Subject: Foam contour cutter, 40 a year

Hello,

We supply workshops that turn foam blocks into mattress cores, bolsters and cushions. They keep asking us for a computer-controlled contour cutter with a horizontal endless band knife. We want to build one ourselves, about 40 a year.

It has to take blocks of 2000 x 2000 x 1200 mm in foam of up to 60 kg/m3. It must cut closed outlines, so the toothed edge has to be able to face any way, and the lowest cut may be no more than 60 mm above the table. Cut faces should be true within 1.5 mm. Our customers stock toothed band 3.2 mm wide and run it at 600 to 1600 m/min. Feed and height should each reach 400 mm/s. One operator must be able to change a band in 20 minutes.

The halls are dry but full of foam dust. Supply is 380 V, three-phase, 50 Hz, with 6 kW of motors installed. With the knife lowered the machine may stand 2400 mm high on its floor packing, and in work nothing may rise above 3500 mm. The bay is 5.5 m long and 5 m wide with the covers shut, and the control desk stands outside it. The whole machine, desk included, must stay under 1800 kg for unloading.

Each site fits its own light curtain, placed to ISO 13855, and has room for it up to 3 m from the knife. The knife must also stop if the mains fail, and a raised knife must not sink.

We are a sheet-metal and welding shop with small lathes and mills. No welded frame fits on our mills, and there is no money for dedicated tooling. Works cost should stay below 30,000 euros.

Please send us a proposal.

Regards,
Head of production

# The design

## What a full block asks for

A full block weighs 2 x 2 x 1.2 m x 60 kg/m3 = 288 kg, so I design for 290 kg. Cutting foam takes little force. The loads that count are the moving masses, the band's tension and a run into the end stops.

The block must pass through the closed band loop. At the lowest cut, the return run still has to clear 1200 mm of foam.

## What moves, and what stands still

| Choice | Taken | Rejected, and why |
|---|---|---|
| Feed | Table of about 180 kg moves the block | A travelling portal is shorter, but moves about 900 kg instead of 470 |
| Band loop | Four 260 mm wheels | Two wheels would each need a diameter of about 1.2 m, too large for small lathes |
| Lift | One servo, a cross shaft and two belts | Two servos need a second reducer and drive, and can pull the frame askew |
| Height | Knife frame runs in front of the portal | A frame inside the portal would need a portal over 3 m high |
| Rail seats | Resin cast on the welded frame | Milled seats need a mill that the shop lacks |

The table travels 2200 mm. Table and base sweep 4620 mm, which the bay allows. The knife frame rises past the top beam, so the portal can stay at 2400 mm.

## Straight rails without a large mill

The columns are 4 mm folded channels behind 8 mm front plates. Hollow sections form the sill, posts, top beam, base and table. This keeps the mass down and needs only sawing, laser cutting, folding, drilling, tapping and welding.

The long rails lie on steel-filled epoxy, 7 mm thick under the lift rails and 4 mm under the table's. It is cast against levelled straightedges once the frame is anchored. The screw holes are then drilled through the aligned rails.

The base beams are 60 x 120 x 6 mm, with feet 1367 mm apart. With half of table and block, 2.3 kN, at mid-span, a beam sags 2300 x 1367³ / (48 x 210,000 x 3.4 x 10⁶) = 0.17 mm.

The table's joists are weaker. One carries 630 N of a full block, and with free ends sags 5 x 630 x 1980³ / (384 x 210,000 x 1.16 x 10⁵) = 2.6 mm. The welded ends reduce this by an amount not yet worked out.

## Lifting the knife level

The lifted frame is estimated at 298 kg, or 2.92 kN. The servo gives 9.55 N m x 40 x 0.94 / 0.0955 m = 3.76 kN. At 2000 rpm the 600 mm pulley pitch line runs at 500 mm/s. The servo's brake holds 30 x 40 / 0.0955 = 12.6 kN.

A 90 x 3 mm tube joins the two top pulleys. The heavier right side winds this line up by an estimated 0.7 mm of belt. A screw above each belt block takes that out when the band is levelled.

## Feeding and stopping the table

A rack on the left beam meets a 40-tooth pinion under the table. The 1 kW servo gives 4.77 x 15 x 0.94 / 0.040 = 1680 N. The loaded table, with its drive's inertia, brings an estimated 72 J at 500 mm/s and stops in 72 / 1680 = 43 mm. The limit switches trip 60 mm before the buffers, and each buffer takes 100 J.

The end carriages sit back from the table's corners. They stay on the rails while the table overhangs the base by 120 mm.

## Turning the edge of a running band

A head at each side guides the band between rollers and turns it up to 360 degrees either way. From the side rollers to the wheel there are 905 mm of free band. A full turn adds only 210,000 x (1.6 x 2π / 905)² / 2 = 13 MPa of pull at the band's edge, but 80,000 x 0.35 x 2π / 905 = 194 MPa of shear on its faces. Where the band runs onto a wheel, this shear meets 170 MPa of tension and 280 MPa of bending, and together they equal a pull of √((170 + 280)² + 3 x 194²) = 560 MPa. Hardened spring steel yields only above about 1000 MPa, but the tooth gaps raise the stress, so how long the band lasts at full twist is to be tested. The band resists with about 0.03 N m, against 1.27 x 3 x 0.95 = 3.6 N m from the servo. The rest is for friction and acceleration.

At 1800 m/min the 19 mm rollers turn at 30,200 rpm, so they are high-speed bearings rated for 40,000. The acetal bushes run dry, because oil would hold the dust.

Box, bushes, spindle, gear and holder are slit to the front. The closed band goes in sideways once the front roller is out.

## Driving and braking the band

The band is 0.35 mm thick. It bends at 210,000 x 0.35 / 260 = 280 MPa, and the 190 N spring adds 190 / (3.2 x 0.35) = 170 MPa.

A 2.2 kW induction brake motor drives one wheel through a 32:48 toothed belt. This costs less than a servo, and an inverter sets the speed. The wheel can pull 10.6 / 0.130 = 82 N. With a quarter turn of wrap, that asks for friction of up to 0.36 on the polyurethane tyre, depending on the running direction.

The spring brake gives 24 N m at the wheel. If the band does not slip, it stops the estimated 0.105 kg m² from 230 rad/s in 0.105 x 230 / 24 = 1.0 s.

## Materials and processes at 40 a year

| Pieces | Material | Process and what it asks |
|---|---|---|
| Columns, side frames, ribs, switch brackets | S235 | Laser, some folded; flat blanks, welded |
| Sill, beams, posts, table frame | S235 hollow section | Sawn and drilled |
| Covers, desk panels | DC01, 1.5 mm | Laser; folded or rolled |
| Cross shaft tube; stubs, axles | S355; C45 | Sawn; turned |
| Wheels, head boxes, roller holders | Aluminium 6061-T6 | Turned or milled from stock |
| Head bushes, rail wipers | Acetal | Turned; laser-cut |
| Table deck | Plywood | Sawn |

Nothing needs a mould or a press tool. Rails, carriages, belts, pulleys, rack, motors, reducers, bearings and most electrics are bought.

## Cables that follow two motions

One conduit joins desk and portal. An energy chain serves the table's drive, and a free loop serves the knife frame. Cables for the left head cross inside the tie tube, away from the band.

At the table's front corner, the desk and its operator would stand in the bay and inside the curtain. The base ends 2520 mm behind the knife, so the bay reaches at most 5500 - 2520 = 2980 mm in front of it, and the curtain at most 3000 mm. The desk's back therefore stands 3270 mm in front of the knife, to the right of the table's path. The operator works on the desk's far side and faces the machine. The conduit, about 5 m long, lies on the floor beside the base.

## Assembly and band changes

1. Weld and paint the frames, then level and anchor portal and base.
2. Cast the rail beds and fit the rails.
3. Fit the lift drive, then table and knife frame.
4. Fit wheels and heads, then lay the band in from the front.
5. Fit the covers and connect the desk.

For a band change, the housings swing open, the guard and arm covers come off, and a nut draws the tension wheel back.

## Check against the brief

| Target | Verdict |
|---|---|
| Block 2000 x 2000 x 1200 mm | Met: 1376 mm clear height with the knife frame on its lower buffers; 40 mm clear of the band at the table's limits; only 5 mm clear at each head |
| 60 kg/m3 foam | Met: 290 kg carried |
| Closed outlines | Met: 360 degrees either way; band life at full twist to be tested |
| Lowest cut 60 mm | Met: 48 mm at the limit switch, 33 mm at the buffers |
| True within 1.5 mm | Not shown: the joists may sag up to 2.6 mm and must be made stiffer; then to be tested |
| 3.2 mm band, 600 to 1600 m/min | Met by gearing, up to 1800; grip, and motor cooling at low speed, to be tested |
| 400 mm/s | Met: 500 on both axes |
| Band change in 20 minutes | To be tested |
| 380 V, 6 kW | Met: 2 + 1 + 2.2 + 2 x 0.4 = 6.0 kW |
| 2400 mm lowered, 3500 mm in work | Met: 2400 on its packing; 3092 |
| Bay 5.5 x 5 m | Met: machine 4.62 x 4.36 m, covers shut; desk 3.27 m in front of the knife and the operator beyond it, both outside bay and curtain |
| Under 1800 kg | Met by estimate: 1566 kg with the pieces added up; to be weighed |
| Curtain within 3 m | About 1600 x 1.15 s + 850 = 2.7 m; stopping time to be tested |
| Stops when the mains fail; no sinking | Stopping met by a brake that closes without power; the band's grip in such a stop, and so its time, to be tested. No sinking missed: the lift's brake also closes without power, but holds each side only while its belt holds |
| Foam dust | Missed at the desk: its fans draw air through open slots past drives and braking resistors. It needs filters, and its cooling worked out with them |
| 30,000 euros | Not costed; parts and hours must be added up before release; the single lift servo, induction motor and welded sheet serve it |

Some weak spots stay open, and the last must be cured:

- The cutting run is open, so safety there rests on the curtain.
- Blocks must be centred within 5 mm. Please tell us whether your customers' block sizes and loading allow that; if not, the heads must stand further apart.
- The table has no brake and relies on its buffers if power fails. How hard it then pushes foam against the stopped band must be worked out, and a servo brake added if the band can't bear it.
- The lift brake acts through the belts, and no catch holds a side whose belt breaks. Before release each side needs a catch that holds the frame when its belt breaks, proved by test. What trips the catch, where it grips and how far the frame may drop first must still be worked out; the heavier right side pulls with 155 / 0.0955 = 1620 N. The model lacks these catches.

design.py (build123d, millimetres) builds the pieces and their assembly, and ends with product, the parts list, where each made piece names the folder of its shop programs. Part 1 of 5:

FILE: design.py
"""Horizontal endless-knife CNC foam contour cutter, for blocks of 2000 x 2000 x 1200.

x runs along the band and y along the base; the columns' front faces lie at y = 0.
Places are given for the right side, and the left side mirrors them.
"""
import math

from build123d import *


X, Y, Z = Vector(1, 0, 0), Vector(0, 1, 0), Vector(0, 0, 1)
ON = (Align.CENTER, Align.CENTER, Align.MIN)
UNDER = (Align.CENTER, Align.CENTER, Align.MAX)


def row(pitch, count, middle=0):
    return [middle + pitch * (k - (count - 1) / 2) for k in range(count)]


def grid(across, up, x=0, y=0):
    return [(u, v) for u in row(across, 2, x) for v in row(up, 2, y)]


def polar(radius, degrees):
    return radius * math.cos(math.radians(degrees)), radius * math.sin(math.radians(degrees))


def ring(d, count=4, start=45, x=0, y=0):
    return [(x + u, y + v) for u, v in (polar(d / 2, start + 360 * k / count) for k in range(count))]


# ---- Standard parts
PITCH = {3: 0.5, 4: 0.7, 5: 0.8, 6: 1, 8: 1.25, 10: 1.5, 12: 1.75, 14: 2}
CORE = {3: 2.5, 4: 3.3, 5: 4.2, 6: 5, 8: 6.8, 10: 8.5, 12: 10.2, 14: 12}
CLEAR = {3: 3.4, 4: 4.5, 5: 5.5, 6: 6.6, 8: 9, 10: 11, 12: 13.5, 14: 15.5}
CAP_HEAD = {3: (5.5, 2.5), 4: (7, 3), 5: (8.5, 4), 6: (10, 5), 8: (13, 6), 10: (16, 8), 12: (18, 10), 14: (21, 12)}  # ISO 4762: head, key
BUTTON_HEAD = {4: (7.6, 2.2, 2.5), 5: (9.5, 2.75, 3), 6: (10.5, 3.3, 4), 8: (14, 4.4, 5)}  # ISO 7380: head, height, key
NUT = {4: (7, 3.2), 6: (10, 5.2), 8: (13, 6.8), 10: (16, 8.4), 12: (18, 10.8)}  # ISO 4032: flats, height
LOCK_NUT = {4: 5, 8: 9.2, 10: 11.4, 12: 14.4}  # ISO 10511: height
WASHER_M12 = (13, 24, 2.5)  # ISO 7089
GLAND, GLAND_NUT = {32: (36, 35, 21), 50: (60, 48, 35)}, {32: (41, 7), 50: (60, 10)}  # EN 62444: flats, height, widest cable
CONDUIT, CONDUIT_FITTING = 54, (66, 50, 42)  # corrugated conduit with a bore of 47; its M50 fitting's flats, height and bore
B6205, B626, B2208 = (25, 33.6, 52, 15), (6, 10.2, 19, 6), (40, 50, 80, 23)  # bore, inner ring, outside, width
SHEET = 1.5  # covers and desk, bent at a radius of one thickness
EDGE_BREAK = 0.3  # brushed off the cut edges of sheet and tube that a hand meets
SINK = 9  # countersink for ISO 10642 M4
VENT = 5  # in tubes that are welded shut
LOOM_HOLE, GLAND_HOLE, CABLE_HOLE, LEAD_HOLE = 50.3, 32.3, 32, 14  # for glands M50 and M32, and for grommets
LIFT_BUFFER, TABLE_BUFFER, BUFFER_STUD = (40, 20), (50, 50), 23  # diameter and height
SENSOR_D, SENSOR_L, SENSOR_GAP = 12, 50, 2  # inductive switch M12 x 1

TABLE_RANGE, LIFT_RANGE, TWIST_RANGE, TENSION_TRAVEL = (-1340, 860), (-310, 940), (-360, 360), 25
# The limit and the home switch trip so far before a buffer, and their targets pass them by. At the table's limits the band
# is 40 clear of a full block, and the loaded table brakes in 43 at its rated force
LIFT_TRIPS, TABLE_TRIPS = (15, 45), (60, 90)

# ---- Portal
HEIGHT, PORTAL_X = 2400, 1700
COLUMN_W, COLUMN_D = 300, 200
FRONT_T, COLUMN_T, CAP_T = 8, 4, 6
COLUMN_X, INNER_X = PORTAL_X - COLUMN_W / 2, PORTAL_X - COLUMN_W
MID_Y = COLUMN_D / 2
FOOT_PLATE, FOOT_PLATE_AT, ANCHORS, JACKS = (530, 610, 15), (1440, 15), (460, 540), 380
SILL_Z, SILL_H, SILL_WALL = FOOT_PLATE[2], 100, 6
SILL_TOP = SILL_Z + SILL_H
COLUMN_H = HEIGHT - CAP_T - SILL_Z
TOP_BEAM, TOP_WALL, TOP_END_T = 200, 6, 15
TOP_Z = HEIGHT - TOP_BEAM / 2
TOP_BOLTS = [(30, 2372), (170, 2372), (170, 2228)]  # y and z
TOP_SHIM, TOP_FLOAT = 2, 3  # the top beam drops in with this gap at each end and post, and its bolts have this play
TOP_X = INNER_X - TOP_SHIM - TOP_END_T
POST_X, POST, POST_CAP = 1275, (50, 100, 8), (50, 170, 8)
POST_H = HEIGHT - TOP_BEAM - TOP_SHIM - POST_CAP[2] - SILL_TOP
POST_SCREWS = (125, 152)  # y
RAIL_PAD = (60, 22, 12)  # in the top beam, for the inner rail's last screw
WINDOW_W, WINDOWS = 80, [(150, 310), (2188, 2376)]  # the belt's windows in a column's front
HATCH, HATCH_HOLE, HATCH_Z = (266, 590), (220, 560), (400, 2070)
HATCH_SCREWS = [(u, v) for u in row(244, 2) for v in row(250, 3)]
SOCKET, SOCKET_HOLE, SOCKET_SCREWS, SOCKET_Z = (142, 44, 28), (112, 35), (130, 32), 65  # heavy connector, size 24 B

# ---- Lift
# No mill here takes the welded portal or base, so each rail lies on a bed of steel-filled epoxy. The beds are cast against levelled
# straightedges, in one plane, on the anchored frame; the holes are then drilled through the aligned rails
LIFT_RAIL = dict(length=2120, width=34, height=29, waist=25, pitch=80, count=27, hole=9, head=14, sink=12, bed=7)  # profile rail 35
LIFT_RAILS = [(1655, 1335), (POST_X, 1180)]  # x, and z of the middle
LIFT_BLOCK_H, LIFT_BLOCK_HOLES = 48, (50, 50)
LIFT_BLOCKS = [(x, z) for (x, _), levels in zip(LIFT_RAILS, ((720, 1340), (700, 820))) for z in levels]
T10 = dict(pitch=10, back=1.07, land=0.93, depth=2.5, root=5.3, tip=3.5)
LIFT_TEETH, BELT_X, BELT_W = 60, 1515, 50
LIFT_R = LIFT_TEETH * T10["pitch"] / (2 * math.pi)
SHAFT_Y, SHAFT_Z, IDLER_Z = 81, 2280, 230
# Each top pulley has its own stub in two bearings. A tube floats between the stubs on two disc couplings, and a gear coupling leads to the reducer.
# The right side's 155 N m winds this line up by 0.7 mm of belt, which the levelling screws take out
SHAFT_D, STUB_X, STUB_L, DRIVE_STUB_L, STUB_COLLAR = 40, 1330, 292, 281, (48, 3)
TUBE_D, TUBE_BORE, SHAFT_END, SHAFT_GAP = 90, 84, (10, 12, 60), 10  # an end's spigot, flange and journal
SHAFT_HOLE, KEY_HOLE = 110, 20  # the tube goes in from the left, and a key reaches its last set screw from behind
KEY, COUPLING_KEY, KEY_DEPTH, KEY_X = (63, 12, 8), (40, 12, 8), 5, 1501  # DIN 6885 A and B
BULKHEAD_X, BULKHEAD = 1556, (COLUMN_D - FRONT_T - COLUMN_T, 190, 15)  # for the right pulley's outer bearing
BEARING_PLATE_X, BEARING_PLATE = 1549, (130, 130, 20)  # the left pulley's; it floats on its bolts into line with the reducer
COUPLING_X, COUPLING_HUB = 1571, 70
GEAR_COUPLING, DISC_COUPLING = dict(d=95, length=86, middle=54, screws=(78,)), dict(d=104, length=100, middle=34, screws=(15, 85))
PULLEY_W, PULLEY_HUB = 58, (76, 20)
IDLER_AXLE_L, IDLER_FLATS, DRAW_X, CHEEK_X, CHEEK_T, CHEEK_Z = 180, 20, 76, 42, 6, 185
IDLER_GROOVE = (23.9, 1.3)  # DIN 471, 25 x 1.2
CLAMP_Z, CLAMP, CLAMP_SCREWS = 1040, (100, 240, 10), [(u, v) for u in row(74, 2) for v in row(66, 4)]  # twelve teeth on each end of the belt
CLAMP_Y = round(SHAFT_Y - LIFT_R + T10["land"], 1)
LEVEL_LUG, LEVEL_AT, LEVEL_GAP, LEVEL_SCREW = (36, 32, 12), (1483, -37), 12, 45  # the frame hangs on each belt block by a screw
STOP_X, STOP, STOP_Y = 1588, (56, 50, 12), -27
LIFT_ENDS = (CLAMP_Z - CLAMP[1] / 2 + LIFT_RANGE[0], CLAMP_Z + CLAMP[1] / 2 + LIFT_RANGE[1])
STOP_Z = (LIFT_ENDS[0] - LIFT_BUFFER[1], LIFT_ENDS[1] + LIFT_BUFFER[1])
LIFT_SWITCHES = [*[LIFT_ENDS[0] + trip for trip in LIFT_TRIPS], LIFT_ENDS[1] - LIFT_TRIPS[0]]  # they see the clamp plate
LOOP_EXIT, MOTOR_EXIT = (150, 1700), (-1640, 1730)
GEARBOX_PAD = (144, 160, 12)

# ---- Servos and reducers; a shaft is its diameter, length, key's width and key's height over it
LIFT_SERVO = dict(size=180, pilot=114.3, bolts=200, screw=12, flange=20, body=263, cap=(132, 45), shaft=(35, 65, 10, 3), drum=(90, 90))
TABLE_SERVO = dict(size=130, pilot=110, bolts=145, screw=8, flange=12, body=140, cap=(96, 26), shaft=(22, 55, 6, 2.5), drum=(64, 55))
TWIST_SERVO = dict(size=60, pilot=50, bolts=70, screw=5, flange=7, body=100, cap=(52, 24), shaft=(14, 30, 5, 2), drum=(30, 50))
LIFT_REDUCER = dict(size=160, pilot=130, bolts=165, screw=10, flange=15, body=130, neck=(140, 62), adapter=45, shaft=(40, 87, 12, 3), drum=(100, 80), ratio=40)
TABLE_REDUCER = dict(size=120, pilot=110, bolts=130, screw=8, flange=15, body=95, neck=(105, 27), adapter=30, shaft=(25, 55, 8, 3), drum=(75, 48), ratio=15)
REDUCER_COVER = 8
DRUM_DEPTH, SUN_D = 30, 20  # rotor or planet carrier behind the flange, and the sun wheel
LIFT_PLUGS = [(238, 18, 44, 152), (283, 0, 34, 122)]  # behind the flange, before the axis, diameter, reach below the axis

# ---- Base
BASE_L, BASE_X, BEAM = 4500, 1020, (60, 120, 6)
BEAM_TOP, BEAM_IN = SILL_TOP + BEAM[1], BASE_X - BEAM[0] / 2
CROSS, CROSS_Z, CROSS_Y = (50, 50, 3), 143, [MID_Y + v for v in (-2215, -1860, 1860, 2215)]
FEET_Y = row(4100 / 3, 4, MID_Y)
SOLE, FOOT_CAP = (100, 120, 10), (60, 190, 8)
FOOT_H = SILL_TOP - SOLE[2] - FOOT_CAP[2]
CLEAT, CLEAT_T, CLEAT_L, CLEAT_HOLE, CLEAT_PITCH = 50, 5, 160, 30, 100
TABLE_RAIL = dict(length=BASE_L, width=23, height=22, waist=16.6, pitch=60, count=75, hole=7, head=11, sink=9, bed=4)  # profile rail 25
RAIL_Z, TABLE_BLOCK, TABLE_BLOCK_H, TABLE_BLOCK_HOLES, TABLE_BLOCK_THREAD = BEAM_TOP + TABLE_RAIL["bed"], (48, 58), 36, (35, 35), 9
MODULE, BACKLASH = 2, 0.08
RACK, RACK_TEETH, RACK_Z, RACK_HOLE_DROP, RACK_SCREWS = 24, 382, 195, 13, row(120, 20)
TRAY_X, TRAY, TRAY_Y, TRAY_SCREW_Y = -520, (70, 30, 2), (130, CROSS_Y[2] - CROSS[0] / 2), 165
CHAIN, CHAIN_R, CHAIN_END, CHAIN_SCREWS = (50, 23), 70, (38, 46, 3), [(u, 0) for u in row(28, 2)]  # a chain end's inside width, length and floor
CHAIN_ANCHOR, CHAIN_Y, CHAIN_EARTH = (140, 50, 10), 270, (58, 0)

# ---- Table
TABLE_W, TABLE_L, TABLE_Y, TABLE_TOP = 2100, 2000, 70, 352
EDGE, MAT_T = (60, 60, 3), 4
DECK, JOIST, JOISTS, DECK_SCREWS = (988, 1876, 18), (40, 40, 4), row(440, 5), row(690, 2)
EDGE_TOP = TABLE_TOP - MAT_T
EDGE_Z, JOIST_TOP = EDGE_TOP - EDGE[1], EDGE_TOP - DECK[2]
JOIST_L = TABLE_W - 2 * EDGE[0]
PAD, WIPER, WIPER_SCREWS = (60, 84, 12), (60, 36, 10), row(30, 2)
PAD_SETBACK, PAD_SHIM, PAD_ACCESS = 130, 1, 12  # the end carriages stay on the rails when the table's corners overrun them
PADS_Y = row(TABLE_L / 2 - WIPER[2] - PAD_SETBACK - PAD[1] / 2, 3)
PINION_TEETH = 40
DRIVE_X, DRIVE_Y, DRIVE_Z = -932, TABLE_Y + JOISTS[3] / 2, RACK_Z + MODULE * PINION_TEETH / 2
RACK_Y = DRIVE_Y - 38 * math.pi * MODULE
HANGER, HANGER_DROP, HANGER_FOOT = (390, 172, 10), 85, 240
TAPPED_PAD, HANGER_SCREWS = (60, 60, 10), (340, 26, 0, 60)
DOG, END_L, SWITCH_BRACKET, SWITCH_BRACKET_Z = (44, 40, 10), 80, (70, 6), 124
DOG_X, DOG_Z, DOGS_Y = DRIVE_X - HANGER[2] / 2, DRIVE_Z - HANGER_DROP + DOG[1] / 2, row(HANGER_FOOT + 2 * DOG[2], 2, DRIVE_Y)
END_X, ENDS = END_L / 2 - BEAM_IN, [(y + end, way) for y, end, way in zip(DOGS_Y, TABLE_RANGE, (1, -1))]  # where a dog meets its buffer, and the way back
SILL_CABLES = (TRAY_X, -880)

# ---- Knife frame
BAND_Y, BAND_Z = -170, 695
BAND_W, BAND_T, BAND_TOOTH = 3.2, 0.35, 0.9  # the gauge for 10 inch wheels: 280 MPa of bending on 170 of tension
HOUSE_X, HOUSE_W, HOUSE_Z, HOUSE_H, HOUSE_D, HOUSE_R = 1435, 680, 630, 1522, 230, 150
BACK_Y, FRAME_T, RIB_T, COVER_GAP = -LIFT_RAIL["bed"] - LIFT_BLOCK_H, 5, 5, 2
FRAME_Y, FACE_Y = BACK_Y - FRAME_T, BACK_Y - HOUSE_D
ARM_X, ARM_KNEE_X, ARM_TIP_H, ARM_H, ARM_HOLE = 1070, 1240, 175, 270, 100
TIP_T, TIP_HOLE, TIP_HOLE_IN = 2, 8, 22
ROOF_HOLE, ROOF_HOLE_IN = 6, 33
RIB_D = HOUSE_D - FRAME_T - 2 * SHEET
STIFFENER, STIFFENER_Z = (615, 1325, 60), 715  # it runs round both wheels' axles
LUG, LUG_HOLE = (70, 30, 8), 18
HINGE, HINGE_KNUCKLE, HINGE_HOLES, HINGE_PAD, HINGE_GAP = (60, 60, 6), 14, 36, (30, 70, FRAME_T), 2  # each housing swings open on two
HINGE_SWING, HINGE_HEEL = 135, 22  # a heel on each hinge stops the housing short of the motors
HINGE_X, HINGES_Z = HOUSE_X + HOUSE_W - SHEET - HINGE_PAD[0] - HINGE_GAP / 2, row(900, 2, HOUSE_Z + HOUSE_H / 2)
COVER_TAB, HOUSE_LATCH_X, HOUSE_LATCH_IN = (50, 30, 3), 1780, 29
INTERLOCK, INTERLOCK_X, INTERLOCK_SCREWS = (48, 25, 18), 1530, [(u, 0) for u in row(36, 2)]
ARM_TAB, GUARD_TONGUE, GUARD_TONGUE_Y = (1425, 800), (20, 8), -244  # a shut housing traps the arm cover and the band guard by these
TIE, TIE_Y, TIE_Z, TIE_END_T, TIE_SCREWS = (60, 100, 4), -134, 2090, 10, (28, 64)
GUARD_Y, GUARD_BEND, GUARD_LIP, GUARD_SLOT, GUARD_SCREWS, GUARD_SCREW_DROP = -270, 4, 28, 10, row(760, 4), 17
GUARD_FLOAT = 4  # the guard's screws sit in slots, so much longer than wide
ARM_CABLE, FRAME_CABLE = (-110, 850), (1780, 1400)
RIB_CABLES = [(TIE_Y, TIE_Z), ARM_CABLE]
WHEEL_D, WHEEL_W, TYRE_T = 254, 26, 3  # 10 inch bandsaw tyre
WHEEL_HUB, WHEEL_SHOULDER, WHEEL_BOLTS, WHEEL_WINDOWS = (84, 42), (44, 6), 68, (160, 6, 56)
TRACKING_HOLE = 8  # a straight key reaches the axle's screws through the wheel's hub
BAND_R = WHEEL_D / 2 + TYRE_T + BAND_T / 2
HUB_X, HUB_PITCH = 1920, 1120
HUB_Z = (BAND_Z + BAND_R, BAND_Z + BAND_R + HUB_PITCH)
HUB_CAP, HUB_SCREWS, HUB_PILOT, HUB_SINK = (60, 10), 36, 16, (11, 6)
AXLE_PAD, AXLE_FLANGE, AXLE_BOLTS, AXLE_NECK = (100, 10), (90, 12), 68, 32
AXLE_Y = FRAME_Y - AXLE_PAD[1]
SLIDE_Y = AXLE_Y - TABLE_BLOCK_H
HTD8 = dict(pitch=8, back=1.5, land=0.69, depth=3.3, root=5.1, tip=3)
BAND_TEETH, BAND_BELT_C, BAND_BELT_W, BAND_BELT_Y = (48, 32), 319.35, 20, -106.5  # belt 960-8M
BAND_MOTOR = dict(flange=(200, 11), pilot=130, bolts=165, body=(174, 350), cowl=157, shaft=(24, 50, 8, 3), drum=(72, 130))  # IEC 90L B5 with brake
BAND_MOTOR_Z = HUB_Z[0] + BAND_BELT_C
TENSION_RAIL, TENSION_BLOCK_X = {**TABLE_RAIL, "length": 160, "count": 3}, -85  # the slide rides on one ball carriage
SLIDE, SLIDE_X, SLIDE_PIN, BREAK_TRIP = (210, 150), -50, (-60, 55), 18
PUSH_X, ANCHOR_X, PUSH_LUG, ROD_Y, ROD_L = 1775, 1600, (50, 20, 12), -130, 250
RELEASE_X = ANCHOR_X - PUSH_LUG[2] - TENSION_TRAVEL - 5  # run up to the anchor, a nut parked here slackens the band
SPRING = dict(wire=3.5, outer=30, active_coils=14, free_length=137, fitted_length=105)  # 190 N, which is the band's tension
SPRING_WASHER = (13, 37, 3)  # ISO 7093

# ---- Twist heads
NOSE_X, NOSE, NECK, HOLDER, SOCKET_DEPTH = 1005, (50, 33), (40, 50), (60, 86), 30  # diameter, and where it ends
NOSE_FLATS, NOSE_SLOT, HOLDER_SCREW = 44, 8.2, 71
# The side rollers bear behind the teeth. The roller before the teeth stands clear, and comes out with its screw to free the band
SIDE_ROLLERS, SIDE_ROLLER_Y, SIDE_ROLLER_Z = row(B626[2] + BAND_T + 0.05, 2), (BAND_W - B626[3]) / 2 - BAND_TOOTH, 10
EDGE_ROLLERS, EDGE_ROLLER_Z = (-(B626[2] + BAND_W) / 2, 12), 25
SLOT_DEPTHS, ROLLER_PIN_L, ROLLER_WASHER = (21, 36), 35, (6.1, 9, 1)
KEEPER_SCREW, KEEPER_FOOT, KEEPER_BORE, KEEPER_SINK = (6, 25, 5, 9.5, 10, 4.5), 9, 6.1, (10.5, 6.5)  # ISO 7379 6 x 25
SPINDLE_D, SPINDLE_L, SPINDLE_BORE, SPINDLE_FLAT, SLIT = 30, 142, 12, 13.5, 1.2
BOX_X, BOX, BOX_FRONT, BOX_SCREWS, BOX_DOWELS = 1130, 70, 32, (40, 40), row(44, 2)
# A round dowel locates each box and a diamond pin clocks it, so the distance of their holes may be 0.1 out either way
BOX_DOWEL, DIAMOND_HEAD, DIAMOND_LAND, DIAMOND_WAIST = (6, 16), (5.96, 6), 1, 4
DIAMOND_COLLAR, COLLAR_SINK = (8, 2), (9, 2.2)  # the side frame traps the pin's collar in the box
# The band passes sideways through the bushes, so they are slit; they are acetal, and run dry in the foam's dust
BUSH_D, BUSH_L, BUSH_FLANGE, BUSH_PLAY = 40, 22, (58, 3.9), 0.06
BUSH_PIN, BUSH_PIN_R, BUSH_PIN_IN, BUSH_PIN_HOLE = (3, 10), 24.5, 7, 3.2  # it keeps the slit to the front
GEAR_TEETH, GEAR_X, GEAR_HUB, GEAR_W, HOME_R, HOME_D = (54, 18), 1169, (50, 16), 18, 38, 18
TWIST_PINION_X, TWIST_PINION_W, TWIST_PINION_HUB = 1184, 20, (28, 10)
TWIST_RISE = MODULE * sum(GEAR_TEETH) / 2
BRACKET_X, BRACKET_T, BRACKET_SCREWS, HOME_AT = 1207, 12, (30, 90), (31, 22)
SPINDLE_X = NOSE_X + HOLDER[1] - SOCKET_DEPTH
SPINDLE_FLATS = (NOSE_X + HOLDER_SCREW - SPINDLE_X, GEAR_X + GEAR_HUB[1] / 2 - SPINDLE_X)

# ---- Desk: x across its front, y toward its back
DESK_AT, DESK_TURN = (2000, -4400, 0), 0  # outside the bay and the furthest curtain; the operator faces the machine
DESK_W, DESK_D, DESK_H, DESK_Z = 1200, 960, 1275, 100
WORKTOP_Z, WORKTOP_T, OVERHANG, SLOPE_Y = 910, 40, 20, (590, 665)
KNEE_W, KNEE_D, FLOOR_T = 680, 545, 4
DOOR, DOOR_X, DOOR_Z, DOOR_GAP, PIVOT = (213, 709, 25), 470, 483, 2.5, 12
PIVOT_X = DOOR_X + DOOR[0] / 2 - PIVOT
PIVOT_LUG = (DESK_W - 2 * (SHEET + PIVOT_X), 24, 4)  # it fills the corner of front and side
DOOR_STOP, DOOR_STOP_Z = (30, 40, 4), DOOR_Z + DOOR[1] / 2
LATCH, LATCH_X, LATCH_Z, LATCH_RISE, LATCH_SCREWS = (45, 140, 6), 415, 546, 20, row(116, 2)
CASTORS = grid(1120, 820, 0, 500)
CONDUIT_GLAND, MAINS_GLAND = (-550, 260), (-550, 170)
ISOLATOR, ISOLATOR_AT, ISOLATOR_SCREWS, ISOLATOR_PLATE = (64, 64, 70), (780, 1050), grid(48, 48), 5  # the main switch, in the left side
REAR_HOLE, REAR_Z, VENTS_Y, FANS_X = (960, 1070), 665, 400, row(400, 2)
REAR_SCREWS = [(u, v) for u in row(REAR_HOLE[0] + 24, 2) for v in row(480, 3)]
SLOPE = math.degrees(math.atan2(DESK_H - WORKTOP_Z, SLOPE_Y[1] - SLOPE_Y[0]))
MONITOR, MONITOR_AT, MONITOR_HOLE, MONITOR_SCREWS = (520, 305, 8), (-30, 190), (484, 270), (502, 220)
STOP_BUTTON_AT, SELECTORS, CONTROL_HOLE = (320, 265), [(u, v) for v in row(85, 3, 180) for u in row(85, 2, 435)], 22.3  # IEC 60947-5-1
DRIVE_PLATE, SWITCH_PLATE, PLATE_Z, SWITCH_PLATE_Y = (660, 720, 4), (480, 720, 4), 510, 290
BOARD, BOARD_HOLES, BOARD_SPACER = (110, 60, 1.6), (100, 50), 8
BOARD_SOCKETS, BOARD_TRUNK = [(x, 20) for x in row(14, 6)], (0, -20)
DESK_BOARD, COLUMN_BOARD, FRAME_BOARD, BOARD_PAD = (-140, 60), (1610, 540), (1600, 1560), (170, 70, 6)
PAD_EARTH, FRAME_EARTH, PLATE_EARTH, FLOOR_EARTH, EARTH_TAB = (72, 0), (1690, 1480), (90, 300), (400, 780), (20, 20, 6)
# The electric units: width, height, depth, and where the copies hang on their plate
DRIVE_UNITS = {
    "Lift drive": ((85, 180, 180), [(-230, 190)]), "Table drive": ((65, 170, 170), [(-120, 190)]),
    "Twist drive": ((45, 160, 140), [(-30, 190), (50, 190)]), "Inverter": ((100, 185, 150), [(180, 190)]),
    "Mains filter": ((60, 190, 70), [(-230, -130)]), "Contactor": ((45, 80, 90), [(-130, -130), (-60, -130)]),
    "Power supply": ((115, 215, 30), [(50, -130)]), "Brake resistor": ((60, 215, 30), [(175, -130), (265, -130)])}
SWITCH_UNITS = {
    "Breakers": ((108, 82, 72), [(-60, 220)]),
    "Safety relay": ((45, 100, 115), [(50, 220)]), "Earth bar": ((100, 50, 30), [(150, 220)]), "Computer": ((230, 200, 80), [(-60, -160)])}
UNIT_EAR = 8

# ---- Bought flanged bearing unit UCF208
UCF_A = 130  # side of the flange
UCF_W = 100  # hub diameter at the flange
UCF_E = 102  # bolt spacing
UCF_HOLE = 16  # bolt hole
UCF_G = 16  # flange thickness
UCF_HUB = 36  # height of the housing
UCF_I = 21  # height of the bearing's middle
UCF_BORE = 40  # shaft diameter
UCF_SEAT = 80  # ball seat of the insert
UCF_B = 49.2  # inner ring's length
UCF_SHORT = 19  # inner ring from the middle to its short end
UCF_BO = 21  # insert's outer ring width
UCF_RIM = 51.8  # inner ring's outside
UCF_GRUB = 8  # two grub screws, 120 degrees apart
UCF_END = 8  # grub screws from the long end

# ---- Bought swivel castor
CASTOR_D = 75  # wheel diameter
CASTOR_W = 25  # tread width
CASTOR_H = 100  # total height, floor to plate top
CASTOR_PL = 77  # plate length
CASTOR_PW = 67  # plate width
CASTOR_PT = 2.5  # plate thickness
CASTOR_HX = 61.5  # bolt holes apart, along the plate's length
CASTOR_HY = 51.5  # bolt holes apart, along its width
CASTOR_HOLE = 8.2  # bolt hole
CASTOR_OFF = 30  # axle behind the swivel axis
CASTOR_HUB = 32  # hub length, between the fork's legs
CASTOR_AXLE = 8  # axle bolt
CASTOR_T = 2.5  # fork sheet thickness
CASTOR_RACE = 50  # diameter of the swivel bearing
CASTOR_RH = 9  # height of the swivel bearing

# ---- Bought fans behind the rear cover's upper vents
FAN_S = 120  # side of the square frame
FAN_T = 25  # depth of the frame
FAN_P = 105  # pitch of the four screw holes
FAN_HOLE = 4.3  # screw hole
FAN_FL = 4  # thickness of each of the two flanges
FAN_BORE = 115.6  # air duct's inner diameter
FAN_HUB = 42  # rotor hub's diameter
FAN_BLADES = 7  # blades
FAN_ARMS = 4  # struts that hold the motor
FAN_ARM = 3.4  # depth of the struts
FAN_WIRE = 1.5  # lead's outer diameter


# ---- Features that many pieces share
def at(x, y, z, axis=Z, across=None):
    """A place whose z points along axis, and whose x points along across."""
    return Location(Plane((x, y, z), x_dir=across if across is not None else Y if abs(axis.X) > 0.9 else X, z_dir=axis))


def shifted(x, y):
    """The sketch plane of a plate whose own origin lies at x, y of the sizes."""
    return Plane((-x, -y, 0))


def slab(size, x=0, y=0, z=0, mode=Mode.ADD):
    with Locations((x, y, z)):
        Box(*size, align=ON, mode=mode)


def disc(d, height, z=0, x=0, y=0, mode=Mode.ADD):
    with Locations((x, y, z)):
        Cylinder(d / 2, height, align=ON, mode=mode)


def pierce(points, d):
    with Locations(*points):
        Circle(d / 2, mode=Mode.SUBTRACT)


def drill(places, d, depth):
    with Locations(*places):
        Cylinder(d / 2, depth, align=UNDER, mode=Mode.SUBTRACT)


def drill_blind(places, d, depth, core, beyond):
    """A tapped or reamed hole; its drill goes further, and ends in a point."""
    drill(places, d, depth)
    drill(places, core, depth + beyond)
    with Locations(*[place * Pos(0, 0, -depth - beyond) for place in places]):
        Cone(0, core / 2, 0.3 * core, align=UNDER, mode=Mode.SUBTRACT)


def tap_blind(places, d, depth):
    drill_blind(places, d, depth, CORE[d], 3 * PITCH[d])


def outline(points, plane=Plane.XY):
    with BuildSketch(plane) as sketch:
        with BuildLine():
            Polyline(*points, close=True)
        make_face()
    return sketch.sketch


def turn(profile):
    """Revolves a profile of diameters and heights about z."""
    revolve(outline([(d / 2, z) for d, z in profile], Plane.XZ), Axis.Z)


def hexagon(flats, z):
    with BuildSketch(Plane.XY.offset(z)) as sketch:
        RegularPolygon(flats / 2, 6, major_radius=False)
    return sketch.sketch


def tube_radius(wall):
    return wall + 2


def tube(w, h, wall, length):
    """A hollow section along z, about its middle."""
    with BuildSketch(Plane.XY.offset(-length / 2)) as section:
        RectangleRounded(w, h, tube_radius(wall))
        RectangleRounded(w - 2 * wall, h - 2 * wall, tube_radius(wall) - wall, mode=Mode.SUBTRACT)
    extrude(section.sketch, length)


def folded(path, t, radius=None):
    """The section of a bent strip: path is one face, and the metal lies to its left."""
    radius, points = radius or t, [Vector(*p) for p in path]
    ways = [(b - a).normalized() for a, b in zip(points, points[1:])]
    lefts = [Z.cross(way) for way in ways]
    other = [p + (a + b) * (t / (1 + a.dot(b))) for p, a, b in zip(points, lefts[:1] + lefts, lefts + lefts[-1:])]
    with BuildSketch() as section:
        add(outline(points + other[::-1]))
        for near, far, a, b in zip(points[1:], other[1:], ways, ways[1:]):
            outside, inside = (near, far) if a.cross(b).Z > 0 else (far, near)
            fillet(section.vertices().sort_by_distance(inside)[0], radius)
            fillet(section.vertices().sort_by_distance(outside)[0], radius + t)
    return section.sketch


def flange(a, b, depth):
    """Folds a flange up from the edge a to b of a sheet that lies to the left of it."""
    way = Vector(*b) - Vector(*a)
    with BuildSketch(Plane((*b, 0), x_dir=way.cross(Z), z_dir=-way)) as section:
        with Locations((0, 2 * SHEET)):
            Circle(2 * SHEET)
            Circle(SHEET, mode=Mode.SUBTRACT)
            Rectangle(2 * SHEET, 2 * SHEET, align=(Align.MIN, Align.MAX), mode=Mode.INTERSECT)
        with Locations((SHEET, 2 * SHEET)):
            Rectangle(SHEET, depth - 2 * SHEET, align=Align.MIN)
    extrude(section.sketch, way.length, dir=-way.normalized())


def break_edges(part, t, size, holes=False):
    """Breaks the cut edges of a wall, t thick, on both its faces; round holes only where they lie open. With size 0 it stays as it is cut."""
    if not size:
        return
    normals = {}
    for face in part.faces():
        for edge in face.edges():
            if (holes or not edge.is_closed) and abs(edge.length - t) > 1e-4:
                normals.setdefault(edge, []).append(face.normal_at(edge @ 0.5))
    chamfer([edge for edge, sides in normals.items() if sides[0].dot(sides[-1]) < 0.5], size)


def involute(teeth):
    """A spur gear's outline, 20 degrees, with a tooth on +x."""
    pitch_r, angle = MODULE * teeth / 2, math.radians(20)
    base, tip, root = pitch_r * math.cos(angle), pitch_r + MODULE, pitch_r - 1.25 * MODULE

    def half(r):
        roll = math.acos(min(base / r, 1))
        return math.degrees((math.pi * MODULE / 2 - BACKLASH) / (2 * pitch_r) + math.tan(angle) - angle - math.tan(roll) + roll)

    start = max(base, root)
    radii = [start, (2 * start + tip) / 3, tip]
    edges = []
    for k in range(teeth):
        mid = 360 * k / teeth
        for side in (-1, 1):
            edges.append(Edge.make_three_point_arc(*[polar(r, mid + side * half(r)) for r in radii]))
            if root < base:
                edges.append(Edge.make_line(polar(root, mid + side * half(base)), polar(base, mid + side * half(base))))
        edges.append(Edge.make_three_point_arc(*[polar(tip, mid + side * half(tip)) for side in (-1, 0, 1)]))
        edges.append(Edge.make_line(polar(root, mid + half(start)), polar(root, mid + 360 / teeth - half(start))))
    return Face(Wire.combine(edges)[0])


def keyway_reach(shaft):
    return shaft[0] / 2 + shaft[3] + 0.3


def keyway(shaft, length, z):
    """A hub's bore, with its DIN 6885 keyway toward +x."""
    disc(shaft[0], length, z, mode=Mode.SUBTRACT)
    slab((keyway_reach(shaft), shaft[2], length), keyway_reach(shaft) / 2, 0, z, Mode.SUBTRACT)


def slit(reach, length, z=0):
    """The cut toward +y through which the closed band goes in."""
    slab((SLIT, reach, length), 0, reach / 2, z, Mode.SUBTRACT)


def plate(size, *holes):
    """A rectangular plate; each set of holes is its points and diameter."""
    with BuildPart() as part:
        with BuildSketch():
            Rectangle(*size[:2])
            for points, d in holes:
                pierce(points, d)
        extrude(amount=size[2])
    return part.part


def rail_holes(rail, middle=0):
    return row(rail["pitch"], rail["count"], middle)


# ---- Portal
def make_foot_plate(edge=EDGE_BREAK):
    """Jack screws beside the corner anchors plumb the column while it is packed."""
    anchors = [(x, y) for x in row(ANCHORS[0] / 2, 3) for y in row(ANCHORS[1], 2)]
    with BuildPart() as part:
        add(plate(FOOT_PLATE, (anchors, 18)))  # M16 floor anchors
        break_edges(part, FOOT_PLATE[2], edge, holes=True)
        drill([at(u, v, FOOT_PLATE[2]) for u, v in grid(JACKS, ANCHORS[1])], 12, FOOT_PLATE[2])
    return part.part


def make_column_front(edge=EDGE_BREAK):
    rail_x, rail_z = LIFT_RAILS[0]
    with BuildPart() as part:
        with BuildSketch(shifted(COLUMN_X, SILL_Z)):
            with Locations((COLUMN_X, SILL_Z + COLUMN_H / 2)):
                Rectangle(COLUMN_W, COLUMN_H)
            for low, high in WINDOWS:
                with Locations((BELT_X, (low + high) / 2)):
                    RectangleRounded(WINDOW_W, high - low, 4, mode=Mode.SUBTRACT)
            pierce([(rail_x, z) for z in rail_holes(LIFT_RAIL, rail_z)], 8)
            pierce([(BELT_X, z) for z in LIFT_SWITCHES], SENSOR_D)
        extrude(amount=FRONT_T)
        break_edges(part, FRONT_T, edge)
    return part.part


def column(side):
    """The channel behind a column's front plate; side is the way that its outer wall faces."""
    half = COLUMN_W / 2

    def wall(points, way):
        return [at(way * half, y, z - SILL_Z, X * way) for y, z in points]

    def back(points):
        return [at(x, COLUMN_D, z - SILL_Z, Y) for x, z in points]

    with BuildPart() as part:
        extrude(folded([(half, FRONT_T), (half, COLUMN_D), (-half, COLUMN_D), (-half, FRONT_T)], COLUMN_T), COLUMN_H, dir=Z)
        with BuildSketch(Plane.XZ.offset(-COLUMN_D)):
            with Locations(*[(0, z - SILL_Z) for z in HATCH_Z]):
                RectangleRounded(*HATCH_HOLE, 10)
            if side > 0:
                with Locations((0, SOCKET_Z - SILL_Z)):
                    RectangleRounded(*SOCKET_HOLE, 3)
        extrude(amount=COLUMN_T, mode=Mode.SUBTRACT)
        drill(back([(u, z + v) for z in HATCH_Z for u, v in HATCH_SCREWS]), 4, COLUMN_T)
        drill(wall([(SHAFT_Y, SHAFT_Z)], -side), SHAFT_HOLE, COLUMN_T)
        drill(wall([(MID_Y, SILL_Z + SILL_H / 2)], -side), 60, COLUMN_T)
        drill(wall(grid(UCF_E, UCF_E, SHAFT_Y, SHAFT_Z), -side), 14 + TOP_FLOAT, COLUMN_T)
        drill(wall(TOP_BOLTS, -side), 12 + TOP_FLOAT, COLUMN_T)
        if side > 0:
            drill(back(grid(*SOCKET_SCREWS, 0, SOCKET_Z)), 4, COLUMN_T)
            drill(wall([LOOP_EXIT], side), LOOM_HOLE, COLUMN_T)
        else:
            drill(wall([(SHAFT_Y, SHAFT_Z)], side), LIFT_REDUCER["pilot"] + 1, COLUMN_T)
            drill(wall(ring(LIFT_REDUCER["bolts"], x=SHAFT_Y, y=SHAFT_Z), side), CLEAR[10], COLUMN_T)
            drill(back([(MOTOR_EXIT[0] + COLUMN_X, MOTOR_EXIT[1])]), LOOM_HOLE, COLUMN_T)
    return part.part


def make_left_column():
    return column(-1)


def make_right_column():
    return column(1)


def make_column_cap():
    with BuildPart() as part:
        slab((COLUMN_W, COLUMN_D, CAP_T))
        fillet(part.edges().filter_by(Axis.Z).group_by(Axis.Y)[-1], 2 * COLUMN_T)
    return part.part


def make_hatch(edge=EDGE_BREAK):
    with BuildPart() as part:
        with BuildSketch():
            RectangleRounded(*HATCH, 8)
            pierce(HATCH_SCREWS, CLEAR[4])
        extrude(amount=SHEET)
        break_edges(part, SHEET, edge)
    return part.part


def make_sill():
    """Its z runs along the machine's x, its x along y, and its y up."""
    with BuildPart() as part:
        tube(COLUMN_D, SILL_H, SILL_WALL, 2 * INNER_X)
        drill([at(u, SILL_H / 2, v, Y) for u, v in [*grid(CLEAT_PITCH, 2 * (BEAM_IN - CLEAT_HOLE)), (TRAY_SCREW_Y - MID_Y, TRAY_X)]], 6, SILL_WALL)
        drill([at(0, SILL_H / 2, x, Y) for x in SILL_CABLES], CABLE_HOLE, SILL_WALL)
    return part.part


def make_rail_post():
    with BuildPart() as part:
        tube(*POST, POST_H)
        levels = rail_holes(LIFT_RAIL, LIFT_RAILS[1][1] - SILL_TOP - POST_H / 2)[:-1]
        drill([at(0, -POST[1] / 2, z, -Y) for z in levels], 8, POST[2])
    return part.part


POST_HOLES = [(0, y - POST_CAP[1] / 2) for y in POST_SCREWS]


def make_post_cap():
    return plate(POST_CAP, (POST_HOLES, CLEAR[6]))


def make_post_shim():
    return plate((*POST_CAP[:2], TOP_SHIM), (POST_HOLES, CLEAR[6]))


LAST_RAIL_SCREW = rail_holes(LIFT_RAIL, LIFT_RAILS[1][1])[-1]


def make_top_beam():
    """It lies as the sill does."""
    half = TOP_BEAM / 2
    with BuildPart() as part:
        tube(TOP_BEAM, TOP_BEAM, TOP_WALL, 2 * TOP_X)
        drill([at(half, SHAFT_Z - TOP_Z, -DISC_COUPLING_X - DISC_COUPLING["screws"][1], X)], KEY_HOLE, TOP_WALL)
        for x in (-POST_X, POST_X):
            drill([at(y - MID_Y, -half, x, -Y) for y in POST_SCREWS], 6, TOP_WALL)
            drill([at(-half, LAST_RAIL_SCREW - TOP_Z, x, -X)], CLEAR[8], TOP_WALL)
    return part.part


def make_rail_pad():
    return plate(RAIL_PAD, ([(0, 0)], 8))


def beam_plate(t, play):
    with BuildPart() as part:
        with BuildSketch(shifted(MID_Y, TOP_Z)):
            with Locations((MID_Y, TOP_Z)):
                RectangleRounded(TOP_BEAM, TOP_BEAM, tube_radius(TOP_WALL))
            pierce([(SHAFT_Y, SHAFT_Z)], SHAFT_HOLE)
            pierce(grid(UCF_E, UCF_E, SHAFT_Y, SHAFT_Z), 14 + play)
            pierce(TOP_BOLTS, 12 + play)
        extrude(amount=t)
    return part.part


def make_top_beam_end():
    return beam_plate(TOP_END_T, 0)


def make_top_beam_shim():
    """Like the other shims, it is cut from the sheet that fills the gap as measured."""
    return beam_plate(TOP_SHIM, TOP_FLOAT)


def make_gearbox_pad():
    return plate(GEARBOX_PAD, ([(0, 0)], LIFT_REDUCER["pilot"]), (ring(LIFT_REDUCER["bolts"]), 10))


def make_lift_stop():
    return plate(STOP, ([(0, STOP_Y + STOP[1] / 2)], CLEAR[8]))


BULKHEAD_AT = (FRONT_T + BULKHEAD[0] / 2, HEIGHT - CAP_T - BULKHEAD[1] / 2)


def bulkhead(hole, bolt_hole):
    u, v = SHAFT_Y - BULKHEAD_AT[0], SHAFT_Z - BULKHEAD_AT[1]
    return plate(BULKHEAD, ([(u, v)], hole), (grid(UCF_E, UCF_E, u, v), bolt_hole))


def make_bulkhead():
    return bulkhead(60, 14)  # UCF208


def make_drive_bulkhead():
    return bulkhead(SHAFT_HOLE, 12 + TOP_FLOAT)


def make_bearing_plate():
    with BuildPart() as part:
        slab(BEARING_PLATE)
        Hole(B2208[2] / 2)  # H7, for a floating bearing 2208
        chamfer(part.edges().filter_by(GeomType.CIRCLE).sort_by(Axis.Z)[-1], 1)
        drill([at(u, v, BEARING_PLATE[2]) for u, v in grid(UCF_E, UCF_E)], 12, BEARING_PLATE[2])
    return part.part


def make_board_pad():
    return plate(BOARD_PAD, (grid(*BOARD_HOLES), 3), ([PAD_EARTH], 4))


# ---- Lift drive
def chamfered(d, length, edge=1, bore=0, z=0):
    """The profile of a plain round piece with broken edges."""
    outside = [(d - 2 * edge, z), (d, z + edge), (d, z + length - edge), (d - 2 * edge, z + length)]
    inside = [(bore + 2 * edge, z + length), (bore, z + length - edge), (bore, z + edge), (bore + 2 * edge, z)]
    return outside + (inside if bore else [(0, z + length), (0, z)])


TUBE_L = 2 * (STUB_X - SHAFT_GAP - sum(SHAFT_END[1:]))
DISC_COUPLING_X = STUB_X - (SHAFT_GAP + DISC_COUPLING["length"]) / 2
JOURNAL, KEYWAY_L = SHAFT_D - 0.04, COUPLING_KEY[0] + 1  # f7


def make_cross_shaft():
    with BuildPart() as part:
        with BuildSketch():
            Circle(TUBE_D / 2)
            Circle(TUBE_BORE / 2, mode=Mode.SUBTRACT)
        extrude(amount=TUBE_L / 2, both=True)
    return part.part


def keyed_shaft(profile, keyways):
    """A keyway is the heights of its two ends' centres; it faces +x."""
    with BuildPart() as part:
        turn(profile)
        with BuildSketch(Plane(at(SHAFT_D / 2 - KEY_DEPTH, 0, 0, X, Z))):
            for low, high in keyways:
                with Locations(((low + high) / 2, 0)):
                    SlotCenterToCenter(high - low, KEY[1])
        extrude(amount=KEY[2], mode=Mode.SUBTRACT)
    return part.part


END_FLANGE, END_TIP = sum(SHAFT_END[:2]), sum(SHAFT_END)
SHAFT_END_PROFILE = [
    (0, 0), *chamfered(TUBE_BORE - 0.3, SHAFT_END[0])[:2], (TUBE_BORE - 0.3, SHAFT_END[0]), (TUBE_BORE + 1, SHAFT_END[0]), (TUBE_D, SHAFT_END[0] + 3),
    *chamfered(TUBE_D, END_FLANGE)[2:4], (JOURNAL + 4, END_FLANGE), (JOURNAL, END_FLANGE + 2), *chamfered(JOURNAL, END_TIP)[2:5]]
SHAFT_END_KEYWAYS = [(END_TIP - KEYWAY_L, END_TIP)]


def make_shaft_end():
    """Its flange is bevelled for a butt weld through the tube's whole wall: 12 MPa at the lift's peak."""
    return keyed_shaft(SHAFT_END_PROFILE, SHAFT_END_KEYWAYS)


PULLEY_KEYWAY = row(KEY[0] - KEY[1], 2, KEY_X - STUB_X)
STUB_PROFILE, STUB_KEYWAYS = chamfered(JOURNAL, STUB_L), [(0, KEYWAY_L), (PULLEY_KEYWAY[0], STUB_L)]


def make_stub_shaft():
    """Its keyway is open at the end, so the key goes in after the pulley."""
    return keyed_shaft(STUB_PROFILE, STUB_KEYWAYS)


COLLAR_Z = BELT_X + PULLEY_W / 2 - STUB_X
SEAT_Z = COLLAR_Z + STUB_COLLAR[1]
DRIVE_STUB_PROFILE = [
    *chamfered(JOURNAL, COLLAR_Z)[:2], (JOURNAL, COLLAR_Z), (STUB_COLLAR[0], COLLAR_Z), (STUB_COLLAR[0], SEAT_Z),
    (B2208[0] + 0.01, SEAT_Z), (B2208[0] + 0.01, SEAT_Z + B2208[3]), (JOURNAL, SEAT_Z + B2208[3] + 1), *chamfered(JOURNAL, DRIVE_STUB_L)[2:]]  # k6, for a bearing 2208
DRIVE_STUB_KEYWAYS = [(0, KEYWAY_L), PULLEY_KEYWAY, (DRIVE_STUB_L - KEYWAY_L, DRIVE_STUB_L)]


def make_drive_stub():
    return keyed_shaft(DRIVE_STUB_PROFILE, DRIVE_STUB_KEYWAYS)


def make_idler_axle():
    d = B6205[0]
    with BuildPart() as part:
        turn(chamfered(d, IDLER_AXLE_L, z=-IDLER_AXLE_L / 2))
        for side in (-1, 1):
            groove = (side * (PULLEY_W + IDLER_GROOVE[1]) - IDLER_GROOVE[1]) / 2
            disc(d + 1, IDLER_GROOVE[1], groove, mode=Mode.SUBTRACT)
            disc(*IDLER_GROOVE, groove)
            with Locations(*[(x, 0, side * IDLER_AXLE_L / 2) for x in row(IDLER_FLATS + d, 2)]):
                Box(d, d, 4 * (IDLER_AXLE_L / 2 - DRAW_X), mode=Mode.SUBTRACT)
            drill([at(d / 2, 0, side * DRAW_X, X)], CLEAR[10], d)
    return part.part


def make_idler_cheek():
    """An angle whose slot guides the idler's axle, and whose foot takes the draw screw."""
    rise, width = IDLER_Z - CHEEK_Z, 2 * (SHAFT_Y - FRONT_T)
    with BuildPart() as part:
        extrude(folded([(0, rise + 6), (0, -CHEEK_T), (DRAW_X - CHEEK_X + 20, -CHEEK_T)], CHEEK_T, 8), width / 2, both=True)
        with BuildSketch(Plane.YZ):
            with Locations((rise, 0)):
                SlotCenterToCenter(16, B6205[0] + 0.3)
        extrude(amount=CHEEK_T, mode=Mode.SUBTRACT)
        drill([at(DRAW_X - CHEEK_X, 0, 0, Y)], 10, CHEEK_T)
    return part.part


BELT_BLOCK = (STOP_X + STOP[0] / 2 - BELT_X + CLAMP[0] / 2, CLAMP[1], CLAMP_Y - BACK_Y)
BELT_GROOVE = (BELT_W + 1, T10["back"] + T10["land"])


def make_belt_block():
    """It holds the belt against the clamp plate, and its long end meets the buffers."""
    with BuildPart() as part:
        slab(BELT_BLOCK, (BELT_BLOCK[0] - CLAMP[0]) / 2)
        slab((BELT_GROOVE[0], CLAMP[1], BELT_GROOVE[1]), z=BELT_BLOCK[2] - BELT_GROOVE[1], mode=Mode.SUBTRACT)
        drill([at(u, v, BELT_BLOCK[2]) for u, v in CLAMP_SCREWS], CLEAR[8], BELT_BLOCK[2])
    return part.part


def make_level_lug():
    return plate(LEVEL_LUG, ([(0, LEVEL_AT[1] - BACK_Y - LEVEL_LUG[1] / 2)], 10))

# ---- Base
def base_beam(with_rack):
    """Its z runs toward the front of the machine, and its y up."""
    with BuildPart() as part:
        tube(*BEAM, BASE_L)
        break_edges(part, BEAM[2], EDGE_BREAK)
        drill([at(0, BEAM[1] / 2, z, Y) for z in rail_holes(TABLE_RAIL)], 6, BEAM[2])
        if with_rack:
            level = RACK_Z - RACK_HOLE_DROP - SILL_TOP - BEAM[1] / 2
            drill([at(BEAM[0] / 2, level, MID_Y - RACK_Y - y, X) for y in RACK_SCREWS], 6, BEAM[2])
    return part.part


def make_left_base_beam():
    return base_beam(True)


def make_right_base_beam():
    return base_beam(False)


def make_cross_tube():
    """It is welded shut at both ends, and has a vent underneath."""
    with BuildPart() as part:
        tube(*CROSS, 2 * BEAM_IN)
        drill([at(0, -CROSS[1] / 2, 0, -Y)], VENT, CROSS[2])
    return part.part


def make_foot():
    with BuildPart() as part:
        tube(*BEAM, FOOT_H)
    return part.part


def make_sole():
    """Of the toe's two holes, one is tapped for the jack screw that levels the base while it is packed, and one takes the anchor."""
    jack, anchor = [(BEAM[0] / 2, y) for y in row(50, 2)]
    return plate(SOLE, ([jack], 12), ([anchor], 14), ([((BEAM[0] - SOLE[0]) / 2, 0)], 10))


def make_foot_cap():
    return plate(FOOT_CAP)


def make_base_cleat():
    with BuildPart() as part:
        extrude(outline([(0, 0), (CLEAT, 0), (CLEAT, CLEAT_T), (CLEAT_T, CLEAT_T), (CLEAT_T, CLEAT), (0, CLEAT)]), CLEAT_L / 2, both=True)
        drill([at(CLEAT_HOLE, CLEAT_T, z, Y) for z in row(CLEAT_PITCH, 2)], CLEAR[6], CLEAT_T)
    return part.part


def make_end_stop():
    """An offcut of the beams' section; its open end lets a spanner reach the buffer's nut."""
    with BuildPart() as part:
        tube(*BEAM, END_L)
        drill([at(0, BEAM[1] / 2, DOG_X - END_X, Y)], CLEAR[8], BEAM[2])
    return part.part


def make_switch_bracket():
    return plate((END_L, *SWITCH_BRACKET), ([(DOG_X - END_X, y) for y in row(TABLE_TRIPS[1] - TABLE_TRIPS[0], 2)], SENSOR_D))


def make_chain_anchor():
    """One end of the energy chain is screwed to it."""
    return plate(CHAIN_ANCHOR, ([*CHAIN_SCREWS, CHAIN_EARTH], 4))


def make_chain_tray(edge=EDGE_BREAK):
    width, height, t = TRAY
    with BuildPart() as part:
        extrude(folded([(-width / 2, height), (-width / 2, 0), (width / 2, 0), (width / 2, height)], t, 2 * t), TRAY_Y[1] - TRAY_Y[0], dir=Z)
        break_edges(part, t, edge)
        drill([at(0, t, TRAY_Y[1] - TRAY_SCREW_Y, Y)], CLEAR[6], t)
        drill([at(u, t, TRAY_Y[1] - CHAIN_Y, Y) for u, _ in CHAIN_SCREWS], CLEAR[4], t)
    return part.part


# ---- Table
def table_edge(length):
    """Mitred at both ends, where the seam is dressed smooth after welding; +x is the outside."""
    with BuildPart() as part:
        tube(*EDGE, length)
        for end in (-1, 1):
            split(bisect_by=Plane((EDGE[0] / 2, 0, end * length / 2), z_dir=(1, 0, -end)))
        drill([at(-EDGE[0] / 2, 0, 100, -X)], VENT, EDGE[2])
    return part.part


def make_table_end():
    return table_edge(TABLE_W)


def make_table_side():
    """A key reaches the carriages' screws through it, from under the mat."""
    with BuildPart() as part:
        add(table_edge(TABLE_L))
        drill([at(u, EDGE[1] / 2, z + v, Y) for z in PADS_Y for u, v in grid(*TABLE_BLOCK_HOLES)], PAD_ACCESS, EDGE[1])
    return part.part


def make_joist():
    with BuildPart() as part:
        tube(*JOIST, JOIST_L)
        drill([at(0, JOIST[1] / 2, x + u, Y) for x in row(JOIST_L / 2, 2) for u in DECK_SCREWS], 4, JOIST[2])
    return part.part


def pad_ends(setback):
    return [at(0, -PAD[1] / 2, PAD[2], -Y, X), at(0, PAD[1] / 2 + setback, PAD[2], Y, -X)]


def carriage_pad(setback):
    with BuildPart() as part:
        slab((PAD[0], PAD[1] + setback, PAD[2]), 0, setback / 2)
        drill([at(u, v, PAD[2]) for u, v in grid(*TABLE_BLOCK_HOLES)], 7, PAD[2])
        tap_blind([end * Pos(x, -PAD[2] / 2) for end in pad_ends(setback) for x in WIPER_SCREWS], 4, 8)
    return part.part


def make_block_pad():
    return carriage_pad(0)


def make_corner_pad():
    return carriage_pad(PAD_SETBACK)


def make_block_shim():
    return plate((*TABLE_BLOCK, PAD_SHIM), (grid(*TABLE_BLOCK_HOLES), 7))


def make_wiper():
    """It hangs from the pad's top edge, and straddles the rail."""
    with BuildPart() as part:
        slab(WIPER, 0, -WIPER[1] / 2)
        notch_top = RAIL_Z + TABLE_RAIL["height"] + 0.3 - EDGE_Z
        slab((TABLE_RAIL["width"] + 0.6, WIPER[1], WIPER[2]), 0, notch_top - WIPER[1] / 2, mode=Mode.SUBTRACT)
        with Locations(*[(x, -PAD[2] / 2, WIPER[2]) for x in WIPER_SCREWS]):
            CounterSinkHole(CLEAR[4] / 2, SINK / 2, counter_sink_angle=90)
    return part.part


def make_deck():
    with BuildPart() as part:
        slab(DECK)
        with Locations(*[(x, y, DECK[2]) for x in DECK_SCREWS for y in JOISTS]):
            CounterSinkHole(CLEAR[4] / 2, SINK / 2, counter_sink_angle=90)
    return part.part


def make_mat():
    return plate((TABLE_W - 2 * MAT_T, TABLE_L - 2 * MAT_T, MAT_T))


def make_table_dog():
    return plate(DOG)


def make_tapped_pad():
    return plate(TAPPED_PAD, ([(0, v) for v in row(HANGER_SCREWS[1], 2)], 8))


def make_drive_hanger(edge=EDGE_BREAK):
    """Its slots set the pinion's mesh; its foot carries the dogs and passes over the switches."""
    half = [(HANGER_FOOT / 2, -HANGER_DROP), (HANGER_FOOT / 2, -20), (HANGER[0] / 2, 25), (HANGER[0] / 2, HANGER[1] - HANGER_DROP)]
    with BuildPart() as part:
        with BuildSketch() as sketch:
            Polygon(*half, *[(-u, v) for u, v in half[::-1]], align=None)
            fillet(sketch.vertices().sort_by(Axis.Y)[2:], 5)
            pierce([(0, 0)], TABLE_REDUCER["pilot"])
            pierce(ring(TABLE_REDUCER["bolts"]), 8)
            with Locations(*grid(*HANGER_SCREWS)):
                SlotCenterToCenter(2, CLEAR[8], rotation=90, mode=Mode.SUBTRACT)
        extrude(amount=HANGER[2])
        break_edges(part, HANGER[2], edge)
    return part.part


# ---- Knife frame
def housing_outline(inset):
    with BuildSketch() as sketch:
        with Locations((HOUSE_X, HOUSE_Z + inset)):
            Rectangle(HOUSE_W - inset, HOUSE_H - 2 * inset, align=Align.MIN)
        fillet(sketch.vertices().group_by(Axis.X)[-1], HOUSE_R - inset)
    return sketch.sketch


def arm_outline(inset, root):
    slope = math.atan2(ARM_H - ARM_TIP_H, ARM_KNEE_X - ARM_X)
    top = HOUSE_Z + ARM_H - inset
    return [(ARM_X, HOUSE_Z + inset), (root, HOUSE_Z + inset), (root, top), (ARM_KNEE_X + inset * math.tan(slope / 2), top),
            (ARM_X, HOUSE_Z + ARM_TIP_H - inset / math.cos(slope))]


# Places on a side frame, as x and z
LUG_IN, TAB_IN = SHEET + LUG[1] / 2, SHEET + COVER_TAB[1] / 2
ARM_LUGS = [(1340, HOUSE_Z + LUG_IN), (1340, HOUSE_Z + ARM_H - LUG_IN)]
LATCH_TABS = [(HOUSE_LATCH_X, HOUSE_Z + TAB_IN), (HOUSE_LATCH_X, HOUSE_Z + HOUSE_H - TAB_IN)]
HOUSE_LATCHES = [(x, z + way * HOUSE_LATCH_IN) for (x, z), way in zip(LATCH_TABS, (1, -1))]
COVER_SWITCH = (INTERLOCK_X, HOUSE_Z + TAB_IN + INTERLOCK[1] + 4)
BREAK_SWITCH = (HUB_X + SLIDE_X - SLIDE[0] / 2 + BREAK_TRIP, HUB_Z[1] - 55)
BREAK_CABLE = (BREAK_SWITCH[0] - 80, BREAK_SWITCH[1] - 50)
